**Kick-off: six-axis arm with a bag palletizing gripper**

Integrators who build bagging lines for feed, cement and fertiliser want a six-axis industrial arm that arrives with a gripper for palletizing bags. They bolt it into their own cells, answer for it to the end user, and later hang other tools on it. We plan 300 a year. The works cost should stay under €35,000 without the control cabinet.

**Arm**
- Payload 210 kg, tool included, with its centre up to 250 mm in front of the tool flange and 150 mm off the flange's axis.
- Reach 2,700 mm from the first axis to the wrist's centre.
- Pallets may stand all round, so the first axis must leave no dead sector.
- The three main axes reach at least 75°/s.
- These axes need mechanical end stops that hold the full drive torque.
- A fitter must be able to find every axis' zero on site with hand tools.
- Arm and gripper together weigh at most 1,700 kg.

**Bags**
- 50 kg, up to 340 mm wide, 130 to 170 mm thick, about 700 mm long, often of dusty paper.
- They arrive on 60 mm rollers at a pitch of 100 mm.
- Seven a minute, with a swing of 100° between conveyor and pallet.
- A bag stays held if air or power fails.

**Interfaces**
- Existing floor plates: eight M24 studs on a 1,030 mm circle, in pairs 15° apart, the pairs centred on the four diagonals.
- The base, with its sockets but without plugs, fits in 1.2 x 1.4 m.
- Tool flange to ISO 9409-1-160-6-M10.
- 400 V three-phase; air at 6 bar.

**Environment**
- Dusty halls, 5 to 35 °C. The arm is to be IP 65.

Processes, materials and suppliers are open.

## Design

## What 210 kg asks of each axis

The load weighs 2,060 N. The worst place for its centre is 480 mm from the wrist's centre: 230 to the flange, which I choose, and the brief's 250.

- **A5 and A4:** with the 150 mm offset the lever is √(480² + 150²) = 503 mm, or 1,036 N m.
- **A6:** 2,060 x 0.15 = 309 N m.
- **A3:** a forearm of 1,100 mm gives 2,060 x 1.58 = 3.3 kN m. The wrist adds about 0.9.
- **A2:** stretched out level, 2,060 x 2.83 = 5.8 kN m. The arm itself adds about 6 by estimate.

The reach is 350 + 1,250 + √(1,100² + 55²) = 2,701 mm.

## Holding up the arm: a counterbalance on A2

Nearly 12 kN m at A2 could be met with a larger motor and reducer. They would carry that weight all day and cost more on every unit. I keep a 7.6 kN m drive and add a cylinder that pulls the link arm upright.

A steel spring with the same force curve rises from 32.8 to 40.4 kN over 226 mm. That is 34 N/mm, so it would be compressed by 1.2 m, while the pins stand only 0.58 m apart. Oil against nitrogen fits. The bore is 63 and the rod 40, which leaves 1,861 mm². At 217 bar it pulls with 40 kN on a lever of 194 mm, or 7.8 kN m. About 4 kN m is left for the drive with the arm level, and also with the link upright and the forearm level, where the cylinder has no lever.

The cylinder lies 262 mm beside A2's main bearings. After a fast swing it pulls with 51 kN and tilts them with 13.4 kN m. The reducer is therefore ordered with tapered rollers for 25 kN m.

## One link arm, and motors behind the elbow

A forked link would need a second bearing and a wider casting at each end. A single link, bowed out to the left, leaves the forearm in the middle plane and is one casting.

The three wrist motors weigh 12 kg each. At the wrist they would add 36 x 9.81 x 2.35 = 830 N m to A2. Behind the elbow they help to balance the forearm, at the price of three nested shafts through it. The A3 pinion crosses above these shafts. Its radius of 20 and the outer tube's 31 leave 4 mm of air in the 55 mm offset.

## Six drives from two motors and one wrist reducer

The cost aim decides here: two motor types, and one size of 119:1, 1,250 N m reducer, used three times with its input made to order.

| Axis | Asked, N m | Rated, N m | Speed |
|---|---|---|---|
| A1 | acceleration | 6,000 | 86°/s |
| A2 | about 4,200 | 7,600 | 84°/s |
| A3 | about 4,200 | 5,000 | 84°/s |
| A4, A5 | 1,036 and the hand's own weight | 1,250 | 100, 110°/s |
| A6 | 309 | 800 | 184°/s |

The large motor gives 36 N m at standstill. Through A2's 249:1 that is 8,960 N m before losses.

A4 and A5 are driven by toothed belts, 30 to 40 teeth; their motors sit on slotted slides that tension them. A6's tube is driven directly, at 184 / 6 x 119 = 3,650 rpm. I estimate that it would whirl at 5,000.

In the wrist, mitre and spur gears lead to A5 in the right cheek. Mitre gears and a belt lead to A6 through the left. An aluminium forearm grows more than its steel shafts: 883 mm x 11 x 10⁻⁶ x 30 K = 0.3 mm. Sliding splines take that up, and let the wrist be unplugged.

## A full circle, and still a stop

A fixed block and a fixed dog can never allow 360°. So the dog on the column pushes a sleeve along a 40 mm rod, 78 mm each way, and A1 turns ±185°. At peak torque the sleeve presses with 15,000 / 0.29 = 52 kN on a polyurethane ring. In an overrun a steel cup in front of the ring folds and is then renewed.

A2's buffers meet a pin of 42CrMo4. The load is 19,000 / 0.27 = 70 kN, 120 mm from the column, which gives 251 MPa in the 70 mm shank; quenched and tempered, the steel yields at some 650. A3's buffers meet a horn cast on the forearm, with 12,500 / 0.255 = 49 kN. A5 has buffers too. A4 and A6 have software limits only, which saves two stops.

## Carrying a dusty bag

Suction leaks on dusty paper and lets go with the power. Side clamps squeeze a soft bag out of shape. Two forks reach under it instead, each with seven 14 mm tines at 100 mm. They pass through the 40 mm gaps between the rollers.

Shut, the forks are 380 mm wide inside. Two bars press from above and leave 110 to 190 mm for the bag. They press with 120 N each at 1.5 bar.

A 50 mm cylinder pulls each fork shut: 990 N on 80.4 mm is 80 N m. Half the bag's weight on a fork's tips asks 245 N x 0.165 m = 40, but a fast swing about 115 by estimate. A 2,000 N end lock therefore adds 161 N m, and holds without air.

The frame is slotted aluminium profile, sawn and bolted. It needs no tooling at this volume and can be reset for other bags.

## Castings for 300 a year

Welding base, column and link would mean many hours of fitting and stress relief. Die casting can't repay its tools at 300. Sand casting suits both volume and cost aim. It asks for draft, some 4 mm of machining stock on the main faces, and windows through which the cores are held.

Base, column and link arm are ductile iron, with walls of 14 mm in the column and 11 in the link. Forearm, wrist body and tilt housing are A356, because their weight hangs far out. Shafts and pins are turned and ground where they fit. Most plates are laser cut. Motors, reducers, mitre gears, bearings, accumulators and pneumatics are bought.

## Cables through the first axis

A connector box stands close behind the foot, which keeps the base short. Its conduit runs in a trough cast across the foot and rises through the hollow A1 reducer.

Six resolver cables through A1 would all have to twist with it. A converter box on the column reads all six and sends one data cable down. Six motor cables, data, signals and air then fill 869 of 52² = 2,704, or 32%, and can twist freely. Above, a corrugated hose climbs beside the link arm.

## Building and servicing it

The column is lowered onto the A1 reducer; the A2 drive and link arm follow. The wrist is built on a bench. The two outer tubes slide into the forearm from behind, the wrist plugs on, the inner tube follows, and the forearm goes onto the link. Then come the counterbalance, the gripper and the harness; the skirt round the base goes on last.

Each axis has a sprung feeler that drops into a V notch under a dial gauge, so zero is found by hand.

## Check against the brief

- **Payload:** met in rated torque; A4 and A5 keep 214 N m for the hand, as much as 95 kg at the flange would ask. To be tested: the tilt on the wrist reducers' bearings, 2,060 x 0.85 = 1.8 kN m at A4, and the arm's own share, against the moment that their maker allows.
- **Reach:** met, 2,701 mm.
- **No dead sector:** met, 370°.
- **Main axes:** laid out for 84°/s or more, but not shown under full load. 4,200 N m at 75°/s takes 5.5 of the motor's 6 kW before losses, so A2 and A3 must be worked out on its torque curve before release.
- **Seven bags a minute:** to be tested. With about 3,000 kg m² a 100° swing takes some 1.5 s; two leave 5.6 of 8.6 s.
- **End stops:** sized for peak torque, but the stress in the A3 horn's root is still to be worked out; the A3 horn and the crush cups are to be proved by loading.
- **Zero by hand:** met on all six axes.
- **Mass:** budget 1,311 kg. The pieces may add up to about 1,485, still under 1,700; to be weighed.
- **Bags and rollers:** met, 380 mm wide and 110 to 190 thick, with 13 mm beside each tine.
- **Held without air or power:** met, 161 N m against 40 at rest and about 115 in a fast swing.
- **Floor plate and tool flange:** met, eight 26 mm holes on 1,030 mm in pairs 15° apart, and six M10 on 160 mm.
- **Base:** met, 1,010 x 1,224 mm.
- **Supplies:** met, 400 V and 6 bar.
- **IP 65 and 5 to 35 °C:** to be tested. IP 65 rests on sealant under covers and motor flanges, which isn't in the model yet.
- **€35,000:** not costed; castings and bought units have to be priced first. Sand castings, two motor types, one wrist reducer and profile beams serve it.

Weak spots: under the pedestal the conduit flexes as on a radius of about 138 mm, where some 240 is advised, so it is inspected at each service. That stays open: the bend must become wider, or the conduit one that is allowed 138. An A1 overrun costs a cup. The trough leaves 28 mm of iron under it in the foot, and 18 at its flared mouth; the stress there needs a calculation at A2's peak torque.

design.py (build123d, millimetres) builds the pieces and their assembly, and ends with product, the parts list, where each made piece names the folder of its shop programs. Its other words: bodies: what moves as one, the first standing still; joins: how the copies of a body hold; joints: a tree, each at 0 in the pose drawn; stops: copies that meet at the end of a range; loops: pins that close a linkage; couples: gears, screws, belts and cables; followers: pushed along until they touch; springs: their two ends; order: each copy with the way it comes from, and how far; show: about six seconds of the product at work; stands: false if it is held, hung or bolted down; mounted: what a wall, door or bench holds; pushed: stays until it is moved on; carries: the load of its use; yearly: how many are made in a year; spec: the ratings, loads, sizes and flows of such a product; drives: what moves each axis; tools: tool points with their payload; harnesses: wires and cables with their ends, holds and runs, cut to length. Part 1 of 6:

FILE: design.py
"""Six-axis industrial arm, 210 kg and 2,700 mm reach, with a pneumatic bag palletizing gripper."""

import math
from bisect import bisect
from dataclasses import dataclass
from functools import cache, partial
from itertools import accumulate

from build123d import *


RIGHT, LEFT, BACK, FRONT, UP, DOWN = (Vector(v) for v in [(1, 0, 0), (-1, 0, 0), (0, 1, 0), (0, -1, 0), (0, 0, 1), (0, 0, -1)])
BOTH = (1, -1)
PITCH = {3: 0.5, 4: 0.7, 5: 0.8, 6: 1, 8: 1.25, 10: 1.5, 12: 1.75, 16: 2, 20: 2.5, 24: 3, 27: 2}  # ISO 261, coarse; M27 is the fine rod thread of ISO 4395
CLEARANCE = {3: 3.4, 4: 4.5, 5: 5.5, 6: 6.6, 8: 9, 10: 11, 12: 13.5, 16: 17.5, 20: 22, 24: 26}  # ISO 273, medium
HEAD = {3: 5.5, 4: 7, 5: 8.5, 6: 10, 8: 13, 10: 16, 12: 18, 16: 24, 20: 30}  # ISO 4762
KEYWAY = {20: (6, 12.8), 32: (10, 19.3), 40: (12, 23.3)}  # DIN 6885-1, bore: width, top of the hub's groove
KEYWAY |= {45: (8, 24.5), 60: (8, 32.5)}  # a full key would cut through the drive tubes: they take the low 8 x 5 section, and their hubs are slotted to order
FINE = 1.5  # pitch of cable glands (EN 60423) and oil ports (ISO 9974)
PRESS = 0.05  # a ground shaft over its H7 hub
PLAY = 0.05  # a pilot under its bore
LEAD = 0.8  # lead-in chamfers
STOCK_ON_BOSS = 4  # that a spot face takes off
SLOT_RELIEF = 6  # width of the groove in which a slotting tool runs out


def facing(out, origin=(0, 0, 0)):
    """The plane through origin that looks along out."""
    out = Vector(out)
    return Plane(origin, x_dir=BACK if abs(out.X) > 0.999 else RIGHT - out * out.X, z_dir=out)


def spot(out, origin=(0, 0, 0), turn=0):
    """The place of a piece whose own Z points along out."""
    return facing(out, origin).location * Rot(0, 0, turn)


def polar(radius, angle):
    return radius * math.cos(math.radians(angle)), radius * math.sin(math.radians(angle))


def ring(out, centre, circle, count, first=None):
    """Points of a bolt circle, which straddle its axes unless the first angle is given."""
    first = 180 / count if first is None else first
    return [facing(out, centre).from_local_coords(polar(circle / 2, first + 360 * k / count)) for k in range(count)]


@dataclass
class Holes:
    """Like holes, with their mouths at the points of a face that looks along out."""
    kind: str  # "tap" and "clear" take the screw's size, "drill" and "ream" the diameter
    size: float
    out: Vector
    points: list
    depth: float
    through: bool = True
    sunk: float = 0  # depth of the counterbore
    fine: float = 0  # pitch of a fine thread
    cone: float = 0  # diameter of the countersink

    @property
    def pitch(self):
        return self.fine or PITCH[self.size]

    @property
    def d(self):
        return CLEARANCE[self.size] if self.kind == "clear" else self.size

    @property
    def drill_d(self):
        return self.size - self.pitch if self.kind == "tap" else self.d - 0.3 * (self.kind == "ream")

    @property
    def drill_depth(self):
        return self.depth + (3 * self.pitch if self.kind == "tap" and not self.through else 0)

    @property
    def sunk_d(self):
        return HEAD[self.size] + (2 if self.size > 6 else 1.5 if self.size == 5 else 1)

    def heads(self, *frames, lift=0):
        """Where the screws bear, on each copy of the piece."""
        return [frame * spot(self.out, Vector(p) + self.out * (lift - self.sunk)) for frame in frames for p in self.points]

    def threads(self):
        return [thread(False, self.size, p, Vector(p) - self.out * self.depth, self.pitch) for p in self.points if self.kind == "tap"]


@dataclass
class Seat:
    """A round face or bore, machined from height above its floor; cored is the opening that is there before."""
    out: Vector
    floor: tuple
    d: float
    height: float
    cored: float = 0
    mouth: float = 0  # height of a fit's chamfered mouth above the floor
    solid: float = 0  # height above the floor at which the cored opening ends


@dataclass
class Flat:
    """A rectangle that is face milled between two of its corners."""
    out: Vector
    corner: tuple
    opposite: tuple
    stock: float


@dataclass
class Window:
    """A rectangle that is milled through a wall; its long side lies along X."""
    out: Vector
    middle: tuple
    size: tuple
    depth: float
    corner: float = 4.5

    def face(self):
        x, y = (side / 2 for side in self.size)
        return oblong(-x, x, -y, y, self.corner).moved(spot(self.out, self.middle))


@dataclass
class Circlip:
    """A retaining ring on a shaft or in a bore of diameter d, in a groove that starts at z; wide and lug are measured from the groove's floor."""
    d: float
    floor: float
    thick: float
    wide: float
    lug: float
    z: float

    @property
    def groove(self):
        return self.floor, self.z, self.z + self.thick + 0.1


@dataclass
class Spline:
    """The teeth of a sliding involute spline on its shaft, and the sizes of the socket that takes them."""
    teeth: int
    start: float
    end: float
    module = 0.8
    play = 0.04  # off each tooth, of shaft and socket
    run_out = 12  # for the hob

    @property
    def blank(self):
        return self.module * (self.teeth + 2), self.start, self.end

    @property
    def neck(self):
        return self.module * (self.teeth - 3)

    @property
    def bore(self):
        return self.module * (self.teeth - 2)

    @property
    def relief(self):
        return self.module * (self.teeth + 3.5)


def dowel_hole(d, out, centre, circle):
    return Holes("ream", d, out, ring(out, centre, circle, 1, 0), d + 4, through=False)


def tapped(size, out, points, depth, fine=0):
    return Holes("tap", size, out, points, depth, through=False, fine=fine)


def oil_port(size, out, points, depth, stock=STOCK_ON_BOSS, through=True):
    """Oil ports to ISO 9974-1: a fine thread in a spot face, on which the seal bears."""
    return [*(Seat(out, p, size + 8, stock) for p in points), Holes("tap", size, out, points, depth, through, fine=FINE)]


def round_x(radius, angle, x=0):
    """A point or a direction round an axis that lies along X."""
    return Vector(x, *polar(radius, angle))


def tommy_hole(size, d, z):
    """A cross hole in a round piece, for the bar that tightens it."""
    return Holes("drill", size, RIGHT, [(d / 2, 0, z)], d)


def thread(male, size, start, end, pitch=None):
    return {"male": male, "d": size, "pitch": pitch or PITCH[size], "from": list(Vector(start)), "to": list(Vector(end))}


# ---------------------------------------------------------------- Axes
A2_OUT, A2_HIGH, LINK_LENGTH, ARM_LENGTH, ARM_DROP, HAND_LENGTH = 350, 750, 1250, 1100, 55, 230
POSE = {"A1": 0, "A2": -85, "A3": 105, "A4": 0, "A5": 70, "A6": 4}
LIMITS = {"A1": (-185, 185), "A2": (-146, 0), "A3": (-119, 155), "A4": (-350, 350), "A5": (-125, 125), "A6": (-350, 350)}
ZERO = {"A1": 0, "A2": -90, "A3": 90, "A4": 0, "A5": 0, "A6": 0}  # where each gauge finds its notch
FLOOR = Location()
SHOULDER = Pos(0, -A2_OUT, A2_HIGH)
LINK = SHOULDER * Rot(POSE["A2"] + 90, 0, 0)
ARM = LINK * Pos(0, 0, LINK_LENGTH) * Rot(POSE["A3"] - 90, 0, 0)
WRIST = ARM * Pos(0, -ARM_LENGTH, -ARM_DROP)
HAND = WRIST * Rot(POSE["A5"] - 90, 0, 0)
TOOL = HAND * Pos(0, 0, -HAND_LENGTH) * Rot(0, 0, -POSE["A6"])
STOCK, DRAFT = 4, 1.1  # of the sand castings
PARTED_STOCK = 5.8  # on the parting, where a drafted face is highest

# ---------------------------------------------------------------- Motors, reducers, bearings and keys
MAIN_MOTOR = dict(square=192, length=240, pilot=180, circle=215, screw=12, flange=10, shaft=32, reach=44, cap=150)
WRIST_MOTOR = dict(square=126, length=235, pilot=110, circle=130, screw=8, flange=11, shaft=20, reach=58, cap=104)
SOCKET_BACK, SOCKET_SPREAD, SOCKET_HIGH = 28, 20, 24  # M23 power and resolver sockets on a motor's cap
RELEASE_CAP = 28  # over the shaft's rear end, by which an axis is freed by hand
A1_GEAR = dict(d=520, flange=45, body=440, length=150, out=380, pilot=430, recess=(400, 76), wheels=36, case=(16, 480, 24), carrier=(20, 300, 12), pins=22)
A2_GEAR = dict(d=436, flange=82, body=360, length=160, out=300, pilot=330, recess=(294, 75), wheels=55, case=(16, 398, 16), carrier=(20, 190, 12), pins=68)
A3_GEAR = dict(d=370, flange=60, body=305, length=120, out=250, pilot=310, recess=(289, 26), wheels=6, case=(12, 342, 16), carrier=(16, 176, 12), pins=58)
HAND_GEAR = dict(d=220, flange=30, spigot=180, sunk=35, length=38, out=160, case=(8, 201, 16), carrier=(10, 128, 8), ratio=119)
PILOT_HIGH, NOSE_D = 6, 140  # a main reducer's pilots, on its case and its carrier
# A2 runs on tapered rollers, back to back: the counterbalance tilts it with up to 13.4 kN m, and A1 adds 4.9 at rated torque and 12.3 at peak
A2_BEARINGS = [(280, 335, z, z + 27) for z in (80, 118)]
MODULE, PINION_TEETH, PLANET_TEETH, CENTRE_TEETH, GEAR_WIDE, BACKLASH = 2, 17, 62, 158, 16, 0.15
PLANET_OUT, PLANET_ANGLES = MODULE * (PINION_TEETH + PLANET_TEETH) / 2, (0, 120, 240)
PINION_GAP, PINION_HUB, PINION_WIDE = 8, (48, 47), 20  # from the motor's flange to the shoulder on its shaft; the hub's diameter and length
PINION_NECK, PINION_LAND, PINION_JOURNAL, NEEDLE_BEARING = (28, 21), 40, (24.99, 20), (25.04, 33, 16)  # the hob's run-out; under the seal; beyond the teeth, in an NK 25/16
HUB_LEAD = (44, 6)  # small end and length of the cone that leads the hub through its seal
BEARINGS = {"6004": (20, 42, 12), "6005": (25, 47, 12), "6011": (55, 90, 18), "6012": (60, 95, 18), "6309": (45, 100, 25), "16012": (60, 95, 11),
            "61904": (20, 37, 9), "61905": (25, 42, 9), "61909": (45, 68, 12), "SL045010": (50, 80, 40)}
KEYS = {20: (14, 6, 3.5), 40: (18, 8, 5), 45: (14, 5, 3.1), 60: (14, 5, 2.6)}  # shaft: length, height, depth of the seat; the tubes take low keys

# ---------------------------------------------------------------- End stops, zeroing gauges and oil plugs
# Each buffer is struck end on, where its axis' range ends; at the drive's peak torque it bears 25 MPa
BUFFER, BUFFER_STUD, WRIST_BUFFER, WRIST_BUFFER_STUD = (60, 30), (12, 16), (30, 15), (8, 10)  # diameter and height
# A dial gauge presses the feeler down while the axis creeps by: zero is where it sinks deepest into the notch
GAUGE, GAUGE_FLATS, GAUGE_ROOM, FEELER_D, FEELER_BORE = (14, 20), (12, 8), (8, 15), 4, 4.1
MAIN_REACH, HAND_REACH, FEELER_GAP, NOTCH_DEEP, FEELER_TIP = 23.5, 35, 2, 1.5, 0.3  # from the cartridge's shoulder to the notched band
FEELER_SPRING = dict(wire=0.5, outer=6.5, active_coils=4, free_length=13, fitted_length=9)
HAND_GAUGE_Z, PLUG = 34, (16, 10)

# ---------------------------------------------------------------- Hose and cable holders
HOSE_D, DECK_D, TRUNK_D, LOOM_D, PAIR_D, BRANCH_D, HOLDER_FOOT, STUD = 66, 36, 68, 29, 18, 15, 21, (10, 12)
TRUNK_BORE, TRUNK_RISE = 52, 45  # the conduit through A1: its bore, and the angle at which it climbs through its holder
POST_D, SHORT_POST, LONG_POST = 24, 34, 85

# ---------------------------------------------------------------- Base
FOOT_R, FOOT_IN_R, FOOT_HIGH, POST_HIGH, PEDESTAL_R, PEDESTAL_HIGH, PEDESTAL_TOP = 505, 400, 40, 108, 203, 180, 34
POST_R, POST_ANGLES = 463, [a for a in range(0, 360, 30) if a != 90]
RING_R, RING_THICK = (436, 478), 20
SKIRT_R, SKIRT_TOP, SKIRT_SHEET, SKIRT_BEND = (395, 414, 446, 475), 312, 2, 5  # radii of lip, top, bottom and flange
SEAM_ANGLE, SEAM_WIDE = 15, 16  # the skirt's halves come off sideways
CORNERS, ANCHOR_R, ANCHOR_SPREAD, ANCHOR_PAD, FOOT_PIN_R = range(45, 360, 90), 515, 7.5, (465, 546, 102), 468  # clear of the skirt for a socket
EYEBOLT_R = 520  # four M24 eyebolts to DIN 580 lift the folded robot under a spreader, and come out once it stands
SLIDE_AT, SLIDE_D, SLEEVE, DOG_HALF = (0, -330, 261), 40, (108, 56), 50  # the A1 stop: the dog pushes a sleeve across the front to its buffer
# The ring takes the drive's peak torque, 52 kN. In an overrun at full speed and reach the cup folds at about 190 kN, takes 3.5 kJ in 30 mm, and is renewed
RING_BUFFER, CUP_D, CUP_WALL, CUP_HIGH, CUP_FLOOR = (76, 20), 64, 3, 50, 6
TOWER_FACE, TOWER_THICK, TOWER_Y, TOWER_TOP, TOWER_TAPER = DOG_HALF + SLEEVE[1] + CUP_HIGH + RING_BUFFER[1], 45, (-368, -266), 300, 1.2
TOWER_WEB, BUTTRESS = (26, 200), (290, 230)  # thickness and top of the web between the towers; how far out and how high it goes on behind them
UNDER_SKIRT = [(0, STOCK), (437, STOCK), (432, 190), (413, TOWER_TOP), (0, TOWER_TOP)]  # the room that skirt and ring leave them
A1_GAUGE_AT = (A1_GEAR["body"] / 2 + MAIN_REACH, 0, 225)
SHELF_HALF, SHELF_END, SHELF_HIGH = 122, 690, 22  # carries the connector box
TUBE_D, TUBE_WALL, TUBE_Z = 110, 4, (180, 389)  # cable tube through A1
TUBE_STEPS = [(TUBE_D + PRESS, TUBE_Z[0], TUBE_Z[1] - 5), (TUBE_D - 3, TUBE_Z[1] - 1, TUBE_Z[1])]  # its seals go on over the cone
BOX_Y, BOX_HALF, BOX_HIGH, BOX_WALL = 603, (115, 87), 135, 8  # connector box
BOX_FEET, BOX_LID_SCREWS = ([(s * x, t * y) for s in BOTH for t in BOTH] for x, y in [(80, 45), (104, 76)])
MOTOR_SOCKET_Z, ENTRY_Z, EARTH_AT = 54, 47, (45, 52)
ENTRY_GLAND_R = TRUNK_D / 2 + 3.5
TROUGH_R, TROUGH_FLARE = ENTRY_GLAND_R + 3.5, 20  # cast across the foot, in line with the gland: the conduit runs in it under the skirt's ring
BOX_WINDOWS = [Window(way, (0, way.Y * BOX_HALF[1], z), (112, high), 11)  # heavy-duty size 24B: the motor socket and the cable entry
               for way, z, high in ((BACK, MOTOR_SOCKET_Z, 35), (FRONT, ENTRY_Z, 42))]
WINDOW_SCREWS = [(s * 65, t * 16) for s in BOTH for t in BOTH]
INLETS = {"Data socket": (42, 104, 25), "Signal socket": (-38, 104, 16), "Air inlet": (0, 104, 16)}  # x, z, thread
INLET_DEEP = 16
BOX_FOOT_HOLES = Holes("clear", 6, UP, [(*p, BOX_WALL) for p in BOX_FEET], BOX_WALL)
EARTH_SEAT = Seat(UP, (*EARTH_AT, 30), 22, STOCK_ON_BOSS)  # bare metal, masked for painting
BOX_CUTS = [
    Flat(UP, (-BOX_HALF[0] - 2, -BOX_HALF[1] - 7, BOX_HIGH), (BOX_HALF[0] + 2, BOX_HALF[1] + 7, BOX_HIGH), 3),
    *[Flat(w.out, (-BOX_HALF[0] - 2, w.middle[1], -1), (BOX_HALF[0] + 2, w.middle[1], BOX_HIGH + 1), 5) for w in BOX_WINDOWS], *BOX_WINDOWS,
    *[Holes("tap", 4, w.out, [facing(w.out, w.middle).from_local_coords(p) for p in WINDOW_SCREWS], w.depth) for w in BOX_WINDOWS],
    *[Holes("tap", d, BACK, [(x, BOX_HALF[1], z)], 9, fine=FINE) for x, z, d in INLETS.values()],
    EARTH_SEAT, Holes("clear", 8, UP, [EARTH_SEAT.floor], EARTH_SEAT.floor[2]), BOX_FOOT_HOLES, tapped(6, UP, [(*p, BOX_HIGH) for p in BOX_LID_SCREWS], 16)]
ANCHOR_HOLES = Holes("clear", 24, UP, [(*polar(ANCHOR_R, a + s * ANCHOR_SPREAD), FOOT_HIGH) for a in CORNERS for s in BOTH], FOOT_HIGH)
A1_CARRIER_HOLES = Holes("clear", 20, DOWN, ring(DOWN, (0, 0, PEDESTAL_HIGH - PEDESTAL_TOP), *A1_GEAR["carrier"][1:]), PEDESTAL_TOP)
SKIRT_HOLES = Holes("clear", 8, DOWN, [(*polar(POST_R, a), SKIRT_TOP - POST_HIGH - RING_THICK - SKIRT_SHEET) for a in range(SEAM_ANGLE, 180, 30)], SKIRT_SHEET)
EYEBOLT_HOLES = Holes("tap", 24, UP, [(*polar(EYEBOLT_R, a), FOOT_HIGH) for a in CORNERS], FOOT_HIGH)
TOWER_BACK = TOWER_FACE + TOWER_THICK
SLIDE_CLIP, SLIDE_END = Circlip(SLIDE_D, 37.5, 1.75, 4.4, 6, TOWER_BACK + 1), TOWER_BACK + 7
A1_GAUGE = Holes("tap", STUD[0], RIGHT.rotate(Axis.Y, -TOWER_TAPER), [A1_GAUGE_AT], 18)
BASE_CUTS = [
    Seat(DOWN, (0, 0, 0), 2 * FOOT_R + 6, STOCK + 1, 2 * FOOT_IN_R - 6),
    *[Seat(DOWN, (*polar(FOOT_R, a), 0), 2 * ANCHOR_PAD[2] + 18, STOCK + 1) for a in CORNERS],
    Seat(DOWN, (0, 0, PEDESTAL_HIGH - PEDESTAL_TOP), 334, STOCK + 1, 124),
    Seat(UP, (0, 0, PEDESTAL_HIGH), 2 * PEDESTAL_R + 10, STOCK + 1, 124),
    Seat(UP, (0, 0, PEDESTAL_HIGH - PEDESTAL_TOP - 1), NOSE_D, PEDESTAL_TOP + 1, 124, PEDESTAL_TOP + 1),
    *[Seat(UP, (*polar(POST_R + 30, a), POST_HIGH), 96, STOCK + 1) for a in POST_ANGLES],
    *[Seat(UP, p, 50, STOCK + 1) for p in ANCHOR_HOLES.points + EYEBOLT_HOLES.points],
    A1_CARRIER_HOLES, ANCHOR_HOLES, EYEBOLT_HOLES, dowel_hole(12, UP, (0, 0, PEDESTAL_HIGH), A1_GEAR["carrier"][1]),
    Holes("ream", 20, DOWN, [(*polar(FOOT_PIN_R, a), 0) for a in (15, 195)], 22, through=False),
    tapped(8, UP, [(*polar(POST_R, a), POST_HIGH) for a in POST_ANGLES], 18),
    *[Holes("tap", size, UP, [(x, BOX_Y + y, SHELF_HIGH) for x, y in feet], SHELF_HIGH - STOCK) for size, feet in ((6, BOX_FEET), (8, [EARTH_AT]))],
    *[Holes("drill", SLIDE_D, way, [Vector(SLIDE_AT) + way * (TOWER_BACK + 1.5)], TOWER_THICK + 3) for way in (RIGHT, LEFT)], A1_GAUGE,
]

# ---------------------------------------------------------------- Column
COLUMN_Z, COLUMN_PARTING, COLUMN_WALL, A2_FACE, A2_MOTOR_FACE = PEDESTAL_HIGH + A1_GEAR["length"], 70, 14, 45, 68
A1_MOTOR_ANGLE = 143
A1_MOTOR_AT = (*polar(MODULE * (PINION_TEETH + CENTRE_TEETH) / 2, A1_MOTOR_ANGLE), 372)
# The cable tube's seal goes in from above, flush with the motor's pad, over which water runs off; a V-ring covers its lip
TUBE_SEAL_SEAT, TUBE_SEAL_ROOM = Seat(UP, (0, 0, A1_MOTOR_AT[2] - 12), TUBE_D + 20, 12), Seat(UP, (0, 0, A1_MOTOR_AT[2]), TUBE_D + 24, 32)
TUBE_PASSAGE = Seat(DOWN, (0, 0, A1_MOTOR_AT[2] + TUBE_SEAL_ROOM.height), TUBE_D + 16, A1_MOTOR_AT[2] + TUBE_SEAL_ROOM.height - COLUMN_Z - PILOT_HIGH - 1)
FOOT_CORE = (A1_GEAR["pilot"] - 10, TUBE_PASSAGE.d - 10, 48)  # the pilot, the passage and the pinion's hole as cast
DECK_R, DECK_NOSE, DECK_BORE, DECK_THICK, DECK_CIRCLE = 450, (330, 255, -77), 530, 12, 560  # the nose's radius, distance and direction
DECK_HOLDERS = [(130, 400), (395, 170), (415, -130), (-70, -530)]
SHOULDER_BARREL = [(0, 41), (224, 41), (226, COLUMN_PARTING), (223, 150, 300), (208, 238, 45), (0, 250)]  # radius, x
SHOULDER_ROOM = [(0, 72), (180, 72, 8), (184, 96, 20), (209, 125, 30), (195, 224, 30), (0, 234)]
MOTOR_WINDOW = (152, 118, 95)  # radii and distance of its two ends
COLUMN_ROWS = [(y, low, high, 48, right, full, COLUMN_PARTING) for y, low, high, right, full in [
    (-535, 560, 760, 205, (5, 5)), (-490, 445, 840, 236, (5, 5)), (-400, 378, 920, 252, (4.5, 5)), (-250, 356, 940, 256, (4, 5)), (-50, 352, 890, 246, (4, 5)),
    (150, 356, 842, 224, (4, 5)), (290, 455, 822, 204, (4, 5)), (420, 572, 808, 178, (3.5, 5)), (505, 608, 792, 152, (3, 4)), (545, 655, 745, 115, (2.5, 3))]]
COLUMN_FOOT_ROWS = [(z, -r - 3, r + 3, -r, r, 2.2, COLUMN_PARTING) for z, r in [(318, 300), (355, 300), (378, 284)]]
TAIL_AT = (-300, 430, 700)  # face of the counterbalance's rear pivot
TAIL_RIB, TAIL_PAD = (345, 363), (260, 32)  # under the tail's root: a bulkhead from wall to wall, and the wall thickened
STOP_R, STOP_ANGLE, STOP_X, STOP_D, STOP_SHANK = 270, -33, -75, 80, (70, 80)
PIN_SHANK, PIN_CORE, PIN_WEB = (60, 75), (50, 72), 115  # diameter and depth of a counterbalance pin and of its core; where the web behind them ends
A1_FILLER = oil_port(PLUG[0], UP, [(-112, -140, 376)], 39)
STOP_AT = (41, polar(STOP_R, STOP_ANGLE)[0] - A2_OUT, polar(STOP_R, STOP_ANGLE)[1] + A2_HIGH)
INNER_HOLDER, FLANK_HOLDER = (41, 140, 800), (252, 20, 560)
RDC_AT, RDC_BOX = (219, 330, 715), dict(long=240, wide=140, high=42, wall=5, floor=6)  # resolver converter box
RDC_FEET = [(s * 60, t * 30) for s in BOTH for t in BOTH]
RDC_SCREWS = [facing(RIGHT, RDC_AT).from_local_coords(p) for p in RDC_FEET]
LID_THICK, RDC_LID_SCREWS = 3, [(s * 111, t * 61) for s in BOTH for t in BOTH]
BOARD, BOARD_Z, BOARD_THICK, BOARD_HOLE = (-102, 102, -22, 56), 16, 1.6, 3.2
BOARD_SCREWS = [(k * 96, y) for k in (-1, 0, 1) for y in (4, 50)]
GLANDS_X, GLANDS_Z = [28 * (3 - k) for k in range(7)], 21  # data, then the resolvers of A1 to A6
DATA_NETS = ["+24V", "GND", "DATA_A", "DATA_B"]
RDC_FOOT_HOLES = Holes("clear", 6, UP, [(*p, RDC_BOX["floor"]) for p in RDC_FEET], RDC_BOX["floor"])
RDC_CUTS = [Flat(UP, (-122, -72, RDC_BOX["high"]), (122, 72, RDC_BOX["high"]), 3), Flat(FRONT, (-122, 2 - RDC_BOX["wide"] / 2, -1), (122, 2 - RDC_BOX["wide"] / 2, 43), 3), RDC_FOOT_HOLES,
            tapped(4, UP, [(*p, RDC_BOX["high"]) for p in RDC_LID_SCREWS], 12), tapped(3, UP, [(*p, BOARD_Z) for p in BOARD_SCREWS], 8),
            Holes("tap", 12, FRONT, [(x, 2 - RDC_BOX["wide"] / 2, GLANDS_Z) for x in GLANDS_X], 8, fine=FINE)]


def resolver_nets(axis):
    return [f"{line}{axis}" for line in ("EXC_P", "EXC_N", "SIN")] + ["GND", f"COS{axis}", "GND", f"TEMP{axis}", "GND"]


def on_a2(x):
    return (x, -A2_OUT, A2_HIGH)


def pin_seat(face):
    """A counterbalance pin's cored socket, and in the web behind it the thread for the bolt through the pin."""
    d, deep = PIN_SHANK[0], PIN_SHANK[1] + 2
    floor = (face[0] + deep, *face[1:])
    return [Seat(LEFT, floor, d, deep, PIN_CORE[0], deep, deep - PIN_CORE[1] + 0.5), Holes("tap", 16, LEFT, [floor], PIN_WEB - deep)]


STOP_FLOOR = (A2_FACE + STOP_SHANK[1] + 2, *STOP_AT[1:])
COLUMN_CUTS = [
    Seat(DOWN, (0, 0, COLUMN_Z), 670, 6, FOOT_CORE[0]),
    Seat(DOWN, (0, 0, COLUMN_Z + PILOT_HIGH + 1), A1_GEAR["pilot"], PILOT_HIGH + 1, FOOT_CORE[1], PILOT_HIGH + 1),
    tapped(16, DOWN, ring(DOWN, (0, 0, COLUMN_Z), *A1_GEAR["case"][1:]), 23),
    tapped(8, DOWN, ring(DOWN, (0, 0, COLUMN_Z), DECK_CIRCLE, 6), 16),
    dowel_hole(12, DOWN, (0, 0, COLUMN_Z), A1_GEAR["case"][1]),
    Seat(UP, A1_MOTOR_AT, 262, 10, FOOT_CORE[2]),
    Seat(UP, (*A1_MOTOR_AT[:2], A1_MOTOR_AT[2] - 6), MAIN_MOTOR["pilot"], 6, FOOT_CORE[2], 6),
    Seat(UP, (*A1_MOTOR_AT[:2], COLUMN_Z + PILOT_HIGH), 56, 30, FOOT_CORE[2]),
    tapped(12, UP, ring(UP, A1_MOTOR_AT, MAIN_MOTOR["circle"], 4, A1_MOTOR_ANGLE + 45), 18),
    Seat(LEFT, on_a2(A2_FACE), 452, STOCK + 1, 166),
    Seat(LEFT, on_a2(A2_FACE + PILOT_HIGH + 1), A2_GEAR["pilot"], PILOT_HIGH + 1, 166, PILOT_HIGH + 1),
    Seat(LEFT, on_a2(A2_MOTOR_FACE + STOCK + 1), MAIN_MOTOR["pilot"], 21, 166, 21),
    tapped(16, LEFT, ring(LEFT, on_a2(A2_FACE), *A2_GEAR["case"][1:]), 29),
    dowel_hole(12, LEFT, on_a2(A2_FACE), A2_GEAR["case"][1]),
    Seat(LEFT, (A2_FACE, *STOP_AT[1:]), STOP_D + 36, STOCK + 1, 48), Seat(LEFT, STOP_FLOOR, STOP_SHANK[0], STOP_SHANK[1] + 2, 48, STOP_SHANK[1] + 2),
    Seat(LEFT, TAIL_AT, 120, STOCK + 1, 48), *pin_seat(TAIL_AT),
    Seat(RIGHT, on_a2(A2_MOTOR_FACE), 262, STOCK + 1, 180),
    Holes("tap", 12, RIGHT, ring(RIGHT, on_a2(A2_MOTOR_FACE), MAIN_MOTOR["circle"], 4), 16),
    tapped(STUD[0], LEFT, [INNER_HOLDER], 15), tapped(STUD[0], RIGHT, [FLANK_HOLDER], 15), *A1_FILLER,
    tapped(6, RIGHT, RDC_SCREWS, 12),
]

# ---------------------------------------------------------------- Link arm
A2_OUTPUT, A3_FACE = A2_FACE - A2_GEAR["length"], -125
A3_OUTPUT = A3_FACE - A3_GEAR["length"]
LINK_WALL, HUB_WALL = 11, 32
LINK_ROWS = [(z, outer, inner, -half, half, (4, 5.5), 0) for z, outer, inner, half in [
    (-112, -182, -100, 140), (-45, -282, -80, 188), (5, -356, -66, 200), (140, -408, -66, 192), (250, -430, -116, 178), (380, -450, -150, 166),
    (620, -472, -184, 148), (850, -474, -206, 138), (1080, -452, -212, 142), (1250, -398, -208, 158), (1335, -322, -212, 132)]]
LINK_HUBS = [  # along the link, its inner face, the reducer's face, its outer face, radius, radius of the screws' recess, the reducer
    (0, -42, A2_OUTPUT, -165, 205, 140, A2_GEAR), (LINK_LENGTH, -190, A3_OUTPUT, -295, 176, 122, A3_GEAR)]
CRANK_AT = (-300, 200, -13)  # face of the counterbalance's pin
LINK_BEVEL = 4  # depth of the flat that runs down the inner front edge
LINK_HOLDERS = [(-422, 0, 148), (-484, 0, 900)]
RATING_AT, RATING_SIZE, RATING_THICK = (-293, -180, 288), (116, 42), 1
LINK_HOLES = [Holes("clear", gear["carrier"][0], LEFT, ring(LEFT, (face - HUB_WALL, 0, z), *gear["carrier"][1:]), HUB_WALL) for z, _, face, _, _, _, gear in LINK_HUBS]


def rim_gauge(hub, x, angle):
    """A gauge's thread through the skirt of one of the link arm's hubs."""
    z, *_, gear = LINK_HUBS[hub]
    return Holes("tap", STUD[0], round_x(1, angle), [round_x(gear["body"] / 2 + MAIN_REACH, angle, x) + UP * z], MAIN_REACH - 4)


def buffer_hole(stop, d, out):
    """Under a buffer that looks along out and just touches a round stop."""
    return tapped(BUFFER_STUD[0], out, [stop - out * (d / 2 + BUFFER[1])], BUFFER_STUD[1] + 3)


HORN_R, HORN_ANGLE, HORN_X, HORN_D, HORN_TAPER = 255, 162, -166, 72, 1.2  # the A3 stop, cast on the forearm
A2_BUFFERS = [buffer_hole(round_x(STOP_R, angle, STOP_X), STOP_D, round_x(1, angle - 90 * way)) for limit, way in zip(LIMITS["A2"], BOTH) for angle in [STOP_ANGLE - 90 - limit]]
A3_BUFFERS = [buffer_hole(round_x(HORN_R, angle, HORN_X) + UP * LINK_LENGTH, HORN_D, round_x(1, angle + 90 * way))
              for limit, way in zip(LIMITS["A3"], BOTH) for angle in [HORN_ANGLE - 90 + limit]]
A2_RIB, A3_RIB, BUFFER_SEAT = (-138, -42.5), (-262, -131), BUFFER[0] + 8  # the sides of the ribs that carry the buffers, and their seats' width
GAUGE_ANGLES = {"A1": 0, "A2": 200, "A3": 90}
LINK_GAUGES = [rim_gauge(0, -96, GAUGE_ANGLES["A2"]), rim_gauge(1, -215, GAUGE_ANGLES["A3"])]
LINK_CUTS = [cut for z, inner, face, _, r, recess, gear in LINK_HUBS for cut in (
    Seat(RIGHT, (face, 0, z), gear["out"] + 4, 8, 128),
    Seat(RIGHT, (face - HUB_WALL - 8, 0, z), NOSE_D, HUB_WALL + 8, 128, HUB_WALL + 8),
    Seat(LEFT, (face - HUB_WALL, 0, z), gear["carrier"][1] + 32, 8, NOSE_D),
    dowel_hole(12, RIGHT, (face, 0, z), gear["carrier"][1]))] + [
    *LINK_HOLES, Seat(LEFT, CRANK_AT, 116, 75), *pin_seat(CRANK_AT), *[Seat(LEFT, p, 50, STOCK + 1) for p in LINK_HOLDERS],
    tapped(STUD[0], LEFT, LINK_HOLDERS, 15), *A2_BUFFERS, *A3_BUFFERS, *LINK_GAUGES]

# ---------------------------------------------------------------- Counterbalance, from its rear pivot along its rod
# Oil on the rod's side stands at 176 bar with the link upright. Level, 0.42 L more lies in the 2.8 L of the vessels: 217 bar at rest, and 275 bar after
# a swing at full speed at 40 C, well under the safety valve's 340. The rod then pulls with 51 kN: 9,900 N m about A2
EYE_R, EYE_WIDE, EYE_LONG, PIN_COLLAR = 52, 40, 95, 10
BALANCER_X = TAIL_AT[0] - PIN_COLLAR - EYE_WIDE / 2
TAIL_PIVOT, CRANK_PIVOT = Vector(BALANCER_X, *TAIL_AT[1:]), (LINK * Pos(BALANCER_X, *CRANK_AT[1:])).position
BALANCER, BALANCER_LENGTH = spot((CRANK_PIVOT - TAIL_PIVOT).normalized(), TAIL_PIVOT), (CRANK_PIVOT - TAIL_PIVOT).length
BARREL_BORE, BARREL_D, BARREL_Z, BARREL_SUNK = 63, 83, (115, 395), 12
CAP_D, HEAD_SIZE, TIE_RODS, VESSEL_OUT = 145, (100, 268, 50), [(s * 38, t * 45) for s in BOTH for t in BOTH], 113
HEAD_Z = BARREL_Z[1] - BARREL_SUNK
ROD_D, ROD_LENGTH, ROD_STUD, ROD_FLATS, UNDERCUT, PISTON_LENGTH = 40, 335, (27, 31), (32, 16), (24, 5, 1.5), 32  # the undercut's diameter, width and radius
ROD_NECK, ROD_LEAD = 36, 6  # the flats lie on a neck, behind the cone that leads the gland on; both stay 11 clear of the wiper
PIN_STEPS = [(PIN_SHANK[0] + PRESS, -PIN_SHANK[1], 0), (80, 0, PIN_COLLAR - 2), (59, PIN_COLLAR - 2, PIN_COLLAR), (49.98, PIN_COLLAR, PIN_COLLAR + EYE_WIDE)]  # 80 MPa in the shank, 92 in the journal
RETAINER_D, RETAINER_HOLES = 59, Holes("clear", 16, UP, [(0, 0, 8)], 8)
EYE_SEAT = Seat(RIGHT, (-EYE_WIDE / 2 - 1, 0, 0), 79.97, EYE_WIDE + 1, 0, EYE_WIDE + 1)
EYE_CUTS = [Flat(UP, (-EYE_WIDE, -32, EYE_LONG), (EYE_WIDE, 32, EYE_LONG), 3), EYE_SEAT, tapped(ROD_STUD[0], UP, [(0, 0, EYE_LONG)], 36, PITCH[ROD_STUD[0]])]
CAP_HIGH = BARREL_Z[0] + BARREL_SUNK - EYE_LONG
CAP_HOLES = Holes("tap", 12, UP, [(*p, CAP_HIGH) for p in TIE_RODS], CAP_HIGH)
CAP_VENT = Holes("tap", 5, DOWN, [(27, 0, 0)], CAP_HIGH - BARREL_SUNK)
# The cap is bolted to the tail eye, and two dowels clock it: the vessels stand above and below the barrel
CAP_SCREWS = Holes("clear", 16, UP, [(0, s * 56, CAP_HIGH) for s in BOTH], CAP_HIGH)
CAP_DOWELS = Holes("ream", 10, DOWN, [(0, s * 24, 0) for s in BOTH], CAP_HIGH - BARREL_SUNK)
TAIL_EYE_CUTS = [Flat(UP, (-EYE_WIDE / 2, -CAP_D / 2, EYE_LONG), (EYE_WIDE / 2, CAP_D / 2, EYE_LONG), 3), EYE_SEAT,
                 tapped(CAP_SCREWS.size, UP, [(x, y, EYE_LONG) for x, y, _ in CAP_SCREWS.points], 27),
                 Holes("ream", CAP_DOWELS.size, UP, [(x, y, EYE_LONG) for x, y, _ in CAP_DOWELS.points], 14, through=False)]
TIE_HOLES = Holes("clear", 12, UP, [(*p, HEAD_SIZE[2]) for p in TIE_RODS], HEAD_SIZE[2])
ROD_GLAND = dict(d=50, sunk=14, flange=84, thick=10, circle=70, wiper=10)
ROD_GLAND_HOLES = Holes("clear", 8, UP, ring(UP, (0, 0, ROD_GLAND["thick"]), ROD_GLAND["circle"], 4), ROD_GLAND["thick"])
VESSEL_PORTS = oil_port(20, DOWN, [(0, s * VESSEL_OUT, 0.5) for s in BOTH], 22.5, 1, False)
PLUG_PORT, GAUGE_PORT = (oil_port(12, way, [way * (HEAD_SIZE[1] / 2 - 2) + UP * 27], 15, through=False) for way in (BACK, FRONT))
SERVICE_PORTS = oil_port(12, UP, [(0, y, HEAD_SIZE[2] - 0.5) for y in (-104, -70)], 17, 1, False)  # for the filler and the safety valve
HEAD_REBATE = Flat(UP, (-32, 120, 40), (32, HEAD_SIZE[1] / 2, 40), 10)  # the link arm, leaning back on its buffer, stays 10 clear
HEAD_CUTS = [
    Seat(DOWN, (0, 0, BARREL_SUNK), BARREL_D, BARREL_SUNK, 0, BARREL_SUNK), Seat(DOWN, (0, 0, 33), 52, 21),
    Seat(UP, (0, 0, HEAD_SIZE[2] - ROD_GLAND["sunk"]), ROD_GLAND["d"], ROD_GLAND["sunk"], 0, ROD_GLAND["sunk"]), Seat(UP, (0, 0, 31), 42, 5),
    TIE_HOLES, tapped(8, UP, ring(UP, (0, 0, HEAD_SIZE[2]), ROD_GLAND["circle"], 4), 13), *VESSEL_PORTS, *SERVICE_PORTS,
    *[cut for seat, holes in (PLUG_PORT, GAUGE_PORT) for cut in (seat, Holes("drill", holes.drill_d, holes.out, holes.points, HEAD_SIZE[1] / 2 - 26), holes)]]

# ---------------------------------------------------------------- Forearm
WRIST_BACK = 345  # from the wrist's centre to the A4 output
ARM_NOSE, ARM_BACK, ARM_WALL, A3_MOTOR_FACE, BULKHEAD = WRIST_BACK + HAND_GEAR["length"] - ARM_LENGTH, 250, 14, 130, (160, 186)
ARM_ROWS = [(y, low, high, -half, half, full, 0) for y, low, high, half, full in [
    (-730, -170, 60, 115, 2.1), (-600, -165, 55, 110, 2.1), (-400, -178, 72, 110, 2.2), (-200, -215, 125, 114, 2.6), (0, -264, 172, 114, 3.2), (150, -294, 186, 103, 4),
    (222, -301, 191, 96, 4.7), (265, -303, 193, 93, 5)]]
ELBOW_BARREL = [(0, -129), (186, -129), (190, 0), (184, 70, 80), (136, 134), (0, 134)]  # radius, x
ELBOW_ROOM = [(0, -100), (156, -100, 10), (158, -75, 20), (175, -40, 30), (170, 60, 50), (140, 98, 10), (0, 98)]
BELT_CENTRES, BELT_PITCH, PULLEY_WIDE = 159.5, 8, 22  # where a belt of 600 is taut
MOTOR_PLATE, MOTOR_SHEET, MIDDLE_HALF, SLIDE_TRAVEL = (176, 468, 15), 2, 74, (6, 2)  # a motor slides in to take its belt, and out to tension it
LARGE_RING_SEAT = 94.97  # N7 for the outer ring of the 16012
# One 6012 in the bulkhead locates the A4 and A5 tubes; with its retainer's two screws out, they draw out rearward with their pulleys on
TUBE_BEARING_Y, TUBE_RETAINER = (166, 184), dict(bore=84, d=108, thick=4, screws=64, ear=22)
TUBE_RETAINER_SCREWS = [(0, s * TUBE_RETAINER["screws"]) for s in BOTH]
PINION_SEAL_X, PINION_BOSS_X = -97, -90  # the seal's floor lies 11 along the pinion's land
MOTOR_TEETH, SHAFT_TEETH, CHEEK_TEETH, A4_BELT_Y, A5_BELT_Y = 30, 40, 24, 198, 224
WRIST_MOTORS = {"A4": BELT_CENTRES, "A5": -BELT_CENTRES, "A6": 0}
MIDDLE_SCREWS, SLIDE_SCREWS = ([(s * 73, t * z) for s in BOTH for t in BOTH] for z in (45, 28))
PLATE_SCREWS = MIDDLE_SCREWS + [(x, s * BELT_CENTRES + z) for s in BOTH for x, z in SLIDE_SCREWS]
PLATE_HOLES = Holes("clear", 8, UP, [(*p, MOTOR_PLATE[2]) for p in MIDDLE_SCREWS], MOTOR_PLATE[2])
MOTOR_SEAT = [Seat(UP, (0, 0, -0.5), WRIST_MOTOR["pilot"], MOTOR_PLATE[2] + 0.5, 106, MOTOR_PLATE[2] + 0.5), Holes("tap", 8, UP, ring(UP, (0, 0, MOTOR_PLATE[2]), WRIST_MOTOR["circle"], 4), MOTOR_PLATE[2])]
BELT_HOLES, BELT_CAP = [(-91, 216, s * 95 - ARM_DROP) for s in BOTH], (47, 7)  # through them a belt is led onto its pulley, and its tension is measured
ARM_HOSE_HOLDER, ARM_NOSE_HOLDER, ARM_SIDE_HOLDER = (0, -280, 120), (-116, -450, -ARM_DROP), (108, 205, 60)


def on_a4(y):
    return (0, y, -ARM_DROP)


RETAINER_TAPS = Holes("tap", 8, BACK, [(x, TUBE_BEARING_Y[1], z - ARM_DROP) for x, z in TUBE_RETAINER_SCREWS], TUBE_BEARING_Y[1] - BULKHEAD[0])
ARM_CUTS = [
    Seat(LEFT, (A3_FACE, 0, 0), 380, STOCK + 1),
    Seat(LEFT, (A3_FACE + PILOT_HIGH + 1, 0, 0), A3_GEAR["pilot"], PILOT_HIGH + 1, 0, PILOT_HIGH + 1),
    Seat(LEFT, (PINION_SEAL_X, 0, 0), 52, 21, 0, 21), Seat(LEFT, (PINION_BOSS_X + 2, 0, 0), PINION_LAND + 4, 9),
    *[cut for x, y, z in BELT_HOLES for cut in (
        Seat(LEFT, (x, y, z), BELT_CAP[0] + 6, 10), Seat(LEFT, (x + BELT_CAP[1], y, z), *BELT_CAP, 0, BELT_CAP[1]), Seat(LEFT, (x + 34, y, z), BELT_CAP[0] - 3, 34 - BELT_CAP[1]))],
    tapped(12, LEFT, ring(LEFT, (A3_FACE, 0, 0), *A3_GEAR["case"][1:]), 27), dowel_hole(12, LEFT, (A3_FACE, 0, 0), A3_GEAR["case"][1]),
    Seat(RIGHT, (A3_MOTOR_FACE, 0, 0), 286, STOCK + 1, 164),
    Seat(RIGHT, (A3_MOTOR_FACE - 6, 0, 0), MAIN_MOTOR["pilot"], 6, 164, 6),
    tapped(12, RIGHT, ring(RIGHT, (A3_MOTOR_FACE, 0, 0), MAIN_MOTOR["circle"], 4), 19),
    Seat(FRONT, on_a4(ARM_NOSE), 244, 6, 168),
    Seat(FRONT, on_a4(ARM_NOSE + 38), HAND_GEAR["spigot"], 38, 168, 38),
    tapped(8, FRONT, ring(FRONT, on_a4(ARM_NOSE), *HAND_GEAR["case"][1:]), 22), dowel_hole(8, FRONT, on_a4(ARM_NOSE), HAND_GEAR["case"][1]),
    Flat(BACK, (-100, ARM_BACK, -306), (100, ARM_BACK, 196), 6),
    Seat(BACK, on_a4(TUBE_BEARING_Y[1]), TUBE_RETAINER["d"] + 4, 3, 80), *[Seat(BACK, p, 36, 3) for p in RETAINER_TAPS.points], RETAINER_TAPS,
    Seat(BACK, on_a4(TUBE_BEARING_Y[0]), 95.01, 18, 80, 18),
    tapped(8, BACK, [(x, ARM_BACK, z - ARM_DROP) for x, z in PLATE_SCREWS], 19),
    tapped(STUD[0], UP, [ARM_HOSE_HOLDER], 15), tapped(STUD[0], LEFT, [ARM_NOSE_HOLDER], 15), tapped(STUD[0], RIGHT, [ARM_SIDE_HOLDER], 15),
]

# ---------------------------------------------------------------- Wrist
CROSS_AT, NECK_R, CHEEK_RIM = 180, 54, 13  # the mitre gears' cross axis lies behind A5
RIGHT_CHEEK = dict(out=RIGHT, r=100, tail=70, inner=151, floor=165, outer=186, cover=6)
LEFT_CHEEK = dict(out=LEFT, r=95, tail=64, inner=66, floor=96, outer=158, cover=22)
RIGHT_SCREWS = [polar(93.5, a) for a in range(90, 271, 45)] + [(100, s * 78) for s in BOTH] + [(CROSS_AT + y, z) for y, z in (polar(63.5, a) for a in (-65, 0, 65))]
LEFT_SCREWS = [polar(88.5, a) for a in range(60, 301, 30)] + [(130, s * 57.5) for s in BOTH] + [(CROSS_AT + y, z) for y, z in (polar(57.5, a) for a in (-60, 0, 60))]
RIGHT_COVER_HOLES = Holes("clear", 5, UP, [(*p, RIGHT_CHEEK["cover"]) for p in RIGHT_SCREWS], RIGHT_CHEEK["cover"])
LEFT_COVER_HOLES = Holes("clear", 5, UP, [(*p, LEFT_CHEEK["cover"]) for p in LEFT_SCREWS], LEFT_CHEEK["cover"], sunk=LEFT_CHEEK["cover"] - 6)
LEFT_COVER_CUTS = [Flat(DOWN, (-98, -98, 0), (247, 98, 0), 3), LEFT_COVER_HOLES]
WRIST_ROWS = [(y, left, right, -half, half, full, 0) for y, left, right, half, full in [
    (185, -146, 174, 50, 4), (222, -126, 156, 57, 3.2), (252, -88, 94, 62, 2.6), (300, -76, 77, 70, 2.3), (358, -79, 79, 79, 2.1)]]
A5_OUTPUT, A6_FACE, TILT_LEFT, TRUNNION_FACE = 147, -177, -62, 92
A5_FACE = A5_OUTPUT - HAND_GEAR["length"]
TILT_BARREL = [(0, -72), (88, -72), (90, -48, 60), (110, 10, 150), (114, 70, 200), (114, 120), (0, 120)]  # radius, x
TILT_BELL = [(0, 50), (58, 50), (62, 96, 40), (98, 138), (118, 162, 10), (118, 190), (0, 190)]  # radius, along A6
CARTRIDGES = {"left": dict(d=60, flange=92, circle=76, screw=6, start=44, end=100), "right": dict(d=85, flange=110, circle=98, screw=5, start=75, end=165)}
CARTRIDGE_FLANGE, CARTRIDGE_BORE, CARTRIDGE_GROOVE, RING_SEAT = 8, 37, 80, 41.99  # M6 for the outer ring of a lone 6004
CARTRIDGE_SEAT, END_FLOAT = 42.01, 0.2  # H6: a pair's outer rings slide, between shoulders that stand closer than the shaft's
CARTRIDGE_HOLES = {side: Holes("clear", c["screw"], UP, ring(UP, (0, 0, c["end"]), c["circle"], 4), CARTRIDGE_FLANGE) for side, c in CARTRIDGES.items()}
WRIST_MODULE, SPUR_TEETH, IDLER_TEETH, SPUR_X = 2.5, 28, 44, 167
LARGE_MITRE, SMALL_MITRE = dict(teeth=32, face=13, hub=58, back=66), dict(teeth=20, face=10, hub=32, back=40)
APEX_Y = CROSS_AT - ARM_LENGTH
SEAT_D, HUB_TIGHT, RING_PLAY = 20.012, 0.02, 0.02  # m5 for the bearings; gears, pulleys and pinions are shrunk on, with P6; thin outer rings slide in

# The wrist has its own short shafts, and plugs onto the three drive tubes by greased sliding splines, which take up the forearm's growth
A4_SPLINE, A5_SPLINE, A6_SPLINE = Spline(74, 208, 238), Spline(56, 180, 204), Spline(28, 184, 208)
BEARING_AT = {"61904": 41, "6011": 138, "61905": 143, "6012": TUBE_BEARING_Y[0] - APEX_Y, "61909": A4_BELT_Y + 5 - APEX_Y}  # from the apex of the mitre gears
BEARING_END = {name: at + BEARINGS[name][2] for name, at in BEARING_AT.items()}
MOTOR_SHOULDER = ARM_BACK + MOTOR_SHEET + MOTOR_PLATE[2] - PINION_GAP  # the motors' pulleys are shrunk on against it
A6_SHAFT_CLIP, QUILL_CLIP = Circlip(25, 24.2, 1.2, 1.75, 0, BEARING_END["61905"]), Circlip(42, 44.5, 1.75, 4.1, 5.9, BEARING_END["61905"])  # the 61905 locates the A6 shaft both ways
A4_TUBE_CLIP, PULLEY_CLIP = Circlip(60, 57, 2, 5.8, 7.4, BEARING_AT["6012"] - 2.1), Circlip(68, 71, 2.5, 6.1, 7.8, BEARING_END["61909"] + APEX_Y - A4_BELT_Y)
SHAFTS = {  # steps and keys, from the apex of the mitre gears
    "A4 tube": ([A4_SPLINE.blank, (A4_SPLINE.neck, A4_SPLINE.end, A4_SPLINE.end + Spline.run_out), (62, A4_SPLINE.end + Spline.run_out, A4_TUBE_CLIP.z), A4_TUBE_CLIP.groove,
                 (60.01, BEARING_AT["6012"], BEARING_AT["61909"] - 1)], [(60, 193 - APEX_Y)]),
    "A5 tube": ([A5_SPLINE.blank, (A5_SPLINE.neck, A5_SPLINE.end, A5_SPLINE.end + Spline.run_out), (48, A5_SPLINE.end + Spline.run_out, BEARING_AT["61909"]),
                 (45.02, BEARING_AT["61909"], 246 - APEX_Y)], [(45, 235 - APEX_Y)]),
    "A5 quill": ([(45.02, BEARING_AT["61904"], 91), (61, 91, 93), (64.9, 98, 128), (61, 134, BEARING_AT["6011"]), (55.01, BEARING_AT["6011"], BEARING_END["6011"]),
                  (54, BEARING_END["6011"], A5_SPLINE.end)], [(45, 58)]),
    "A6 shaft": ([(SEAT_D, 19, BEARING_END["61904"]), (24, BEARING_END["61904"], 54), (28, 54, BEARING_AT["61905"]), (25.01, BEARING_AT["61905"], BEARING_END["61905"]),
                  (24.9, BEARING_END["61905"], 166), (A6_SPLINE.neck, A6_SPLINE.start - Spline.run_out, A6_SPLINE.start), A6_SPLINE.blank], [(20, 30)]),
    "A5 cross shaft": ([(SEAT_D, 34, 87), (25, 87, 153), (SEAT_D, 153, 183)], [(20, 50), (20, 174.5)]),
    "A5 input shaft": ([(SEAT_D, 100, 139), (24, 139, SPUR_X), (SEAT_D, SPUR_X, 183)], [(20, 120), (20, 174.5)]),
    "A6 cross shaft": ([(SEAT_D, 19, 56), (24, 56, 58), (26.9, 62, 82), (24, 86, 88), (SEAT_D, 88, 130)], [(20, 30), (20, 118)]),
    "A6 input shaft": ([(SEAT_D, 19, 98), (24, 98, 142), (SEAT_D, 142, 190)], [(20, 30), (20, 166)]),
}
SHAFT_BORES, NECK_SEAL_AT, A6_SEAL_AT, CARTRIDGE_SEAL_AT = {"A4 tube": 52, "A5 tube": 36, "A5 quill": 32, "A6 tube": 18}, 104, 157, 66
QUILL_SEATS = [(BEARINGS["61904"][1] + RING_PLAY, BEARING_AT["61904"], BEARING_END["61904"] + 1), (BEARINGS["61905"][1] + RING_PLAY, BEARING_AT["61905"], 171)]
QUILL_RELIEF = (A5_SPLINE.relief, QUILL_SEATS[1][2], QUILL_SEATS[1][2] + SLOT_RELIEF)
# The A6 tube floats 0.5 each way between the wrist's shaft and the motor's shoulder. It would whirl at 5,000 rpm, and runs at 3,650
A6_TUBE = (32, A6_SPLINE.start - 2, MOTOR_SHOULDER - 0.5 - APEX_Y)
A6_SOCKET = (20.06, A6_TUBE[2] - 50, A6_TUBE[2])  # the motor's shaft slides in and out of it
A6_RELIEFS = [(A6_SPLINE.relief, A6_SPLINE.end + 0.5 - SLOT_RELIEF, A6_SPLINE.end + 0.5), (2 * KEYWAY[20][1] + 0.6, A6_SOCKET[1] - SLOT_RELIEF, A6_SOCKET[1])]
BEARING_SPACER = (BEARINGS["6011"][1] + RING_PLAY, 99.97, LARGE_MITRE["back"] + BEARINGS["6309"][2], WRIST_BACK - CROSS_AT - 5.1)  # bore, outside, from, to
SPACER_GROOVE, A6_BEARING, MITRE_SPACER = 125, 86, (20.1, 26)
MITRE_SPACERS = {"A5 mitre spacer": (LARGE_MITRE["back"], CARTRIDGES["right"]["start"]), "A6 mitre spacer": (SMALL_MITRE["back"], CARTRIDGES["left"]["start"]),
                 "A6 input spacer": (SMALL_MITRE["back"], A6_BEARING)}  # from a gear's back to its bearing: they set the mounting distance and take the thrust
CENTRING_D, CENTRING_BORE, CENTRING_DEEP, PULLER_GROOVE, CARRIER_O_RING = 50, 32, 6, (38, 154, 160), 145
CENTRING_STEPS = [(CENTRING_D - 0.03, A5_OUTPUT - CENTRING_DEEP + 0.5, A5_OUTPUT + 1), (CENTRING_D + PRESS, A5_OUTPUT + 1, RIGHT_CHEEK["floor"])]
A5_DOWELS = Holes("ream", 12, RIGHT, ring(RIGHT, (RIGHT_CHEEK["floor"], 0, 0), HAND_GEAR["carrier"][1], 4), RIGHT_CHEEK["floor"] - A5_OUTPUT)  # 12 kN each at peak torque
IDLER_SEAT = Seat(UP, (0, 0, 2), RING_SEAT, GEAR_WIDE - 2, 0, GEAR_WIDE - 2)
IDLER_FACE, IDLER_BEARING, IDLER_SPIGOT, IDLER_PAD = RIGHT_CHEEK["floor"] - 4, SPUR_X + IDLER_SEAT.floor[2], (20, 9), 24
# The idler's 1,850 N tilt its pin with 26 N m: the spigot takes the force, and the screwed flange, which would lift at 230 N m, the moment
IDLER_FLANGE, IDLER_CLIP = (56, IDLER_FACE, SPUR_X - 1), Circlip(20, 19, 1.2, 2.6, 4, IDLER_BEARING + BEARINGS["6004"][2])
IDLER_PIN_STEPS = [(IDLER_SPIGOT[0] - 0.02, IDLER_FACE - IDLER_SPIGOT[1] + 0.5, IDLER_FACE), IDLER_FLANGE, (26, IDLER_FLANGE[2], IDLER_BEARING), (19.99, IDLER_BEARING, 184.5)]
IDLER_HOLES = Holes("clear", 5, UP, ring(UP, (0, 0, IDLER_FLANGE[2]), 41, 6), IDLER_FLANGE[2] - IDLER_FACE, cone=11.2)
A5_CARRIER_HOLES = Holes("clear", 10, RIGHT, ring(RIGHT, (RIGHT_CHEEK["floor"], 0, 0), *HAND_GEAR["carrier"][1:]), RIGHT_CHEEK["floor"] - A5_OUTPUT, sunk=9)
CHEEK_BELT_X, TENSIONER_TEETH, TENSIONER_AT = 108, 18, (-TRUNNION_FACE, CROSS_AT / 2, 12)
TENSIONER_HIGH = CHEEK_BELT_X + PULLEY_WIDE - TRUNNION_FACE
A5_BUFFERS = [Holes("tap", WRIST_BUFFER_STUD[0], round_x(1, angle), [round_x(r, angle) + BACK * CROSS_AT], r - 30) for angle, r in ((105, 43.1), (255, 45.3))]
NECK_PORTS, TILT_PORT = [oil_port(PLUG[0], way, [(0, 222, 57 * way.Z)], 16) for way in (UP, DOWN)], oil_port(PLUG[0], BACK, [(30, 110, 0)], 14)  # to fill and drain the oil baths
COVER_PORT = Holes("tap", PLUG[0], UP, [(-68, 0, RIGHT_CHEEK["cover"])], RIGHT_CHEEK["cover"], fine=FINE)
WRIST_HOLDER, TILT_HOLDER = (-86, 305, 0), (-108, 0, -133)  # of the gripper's supply line
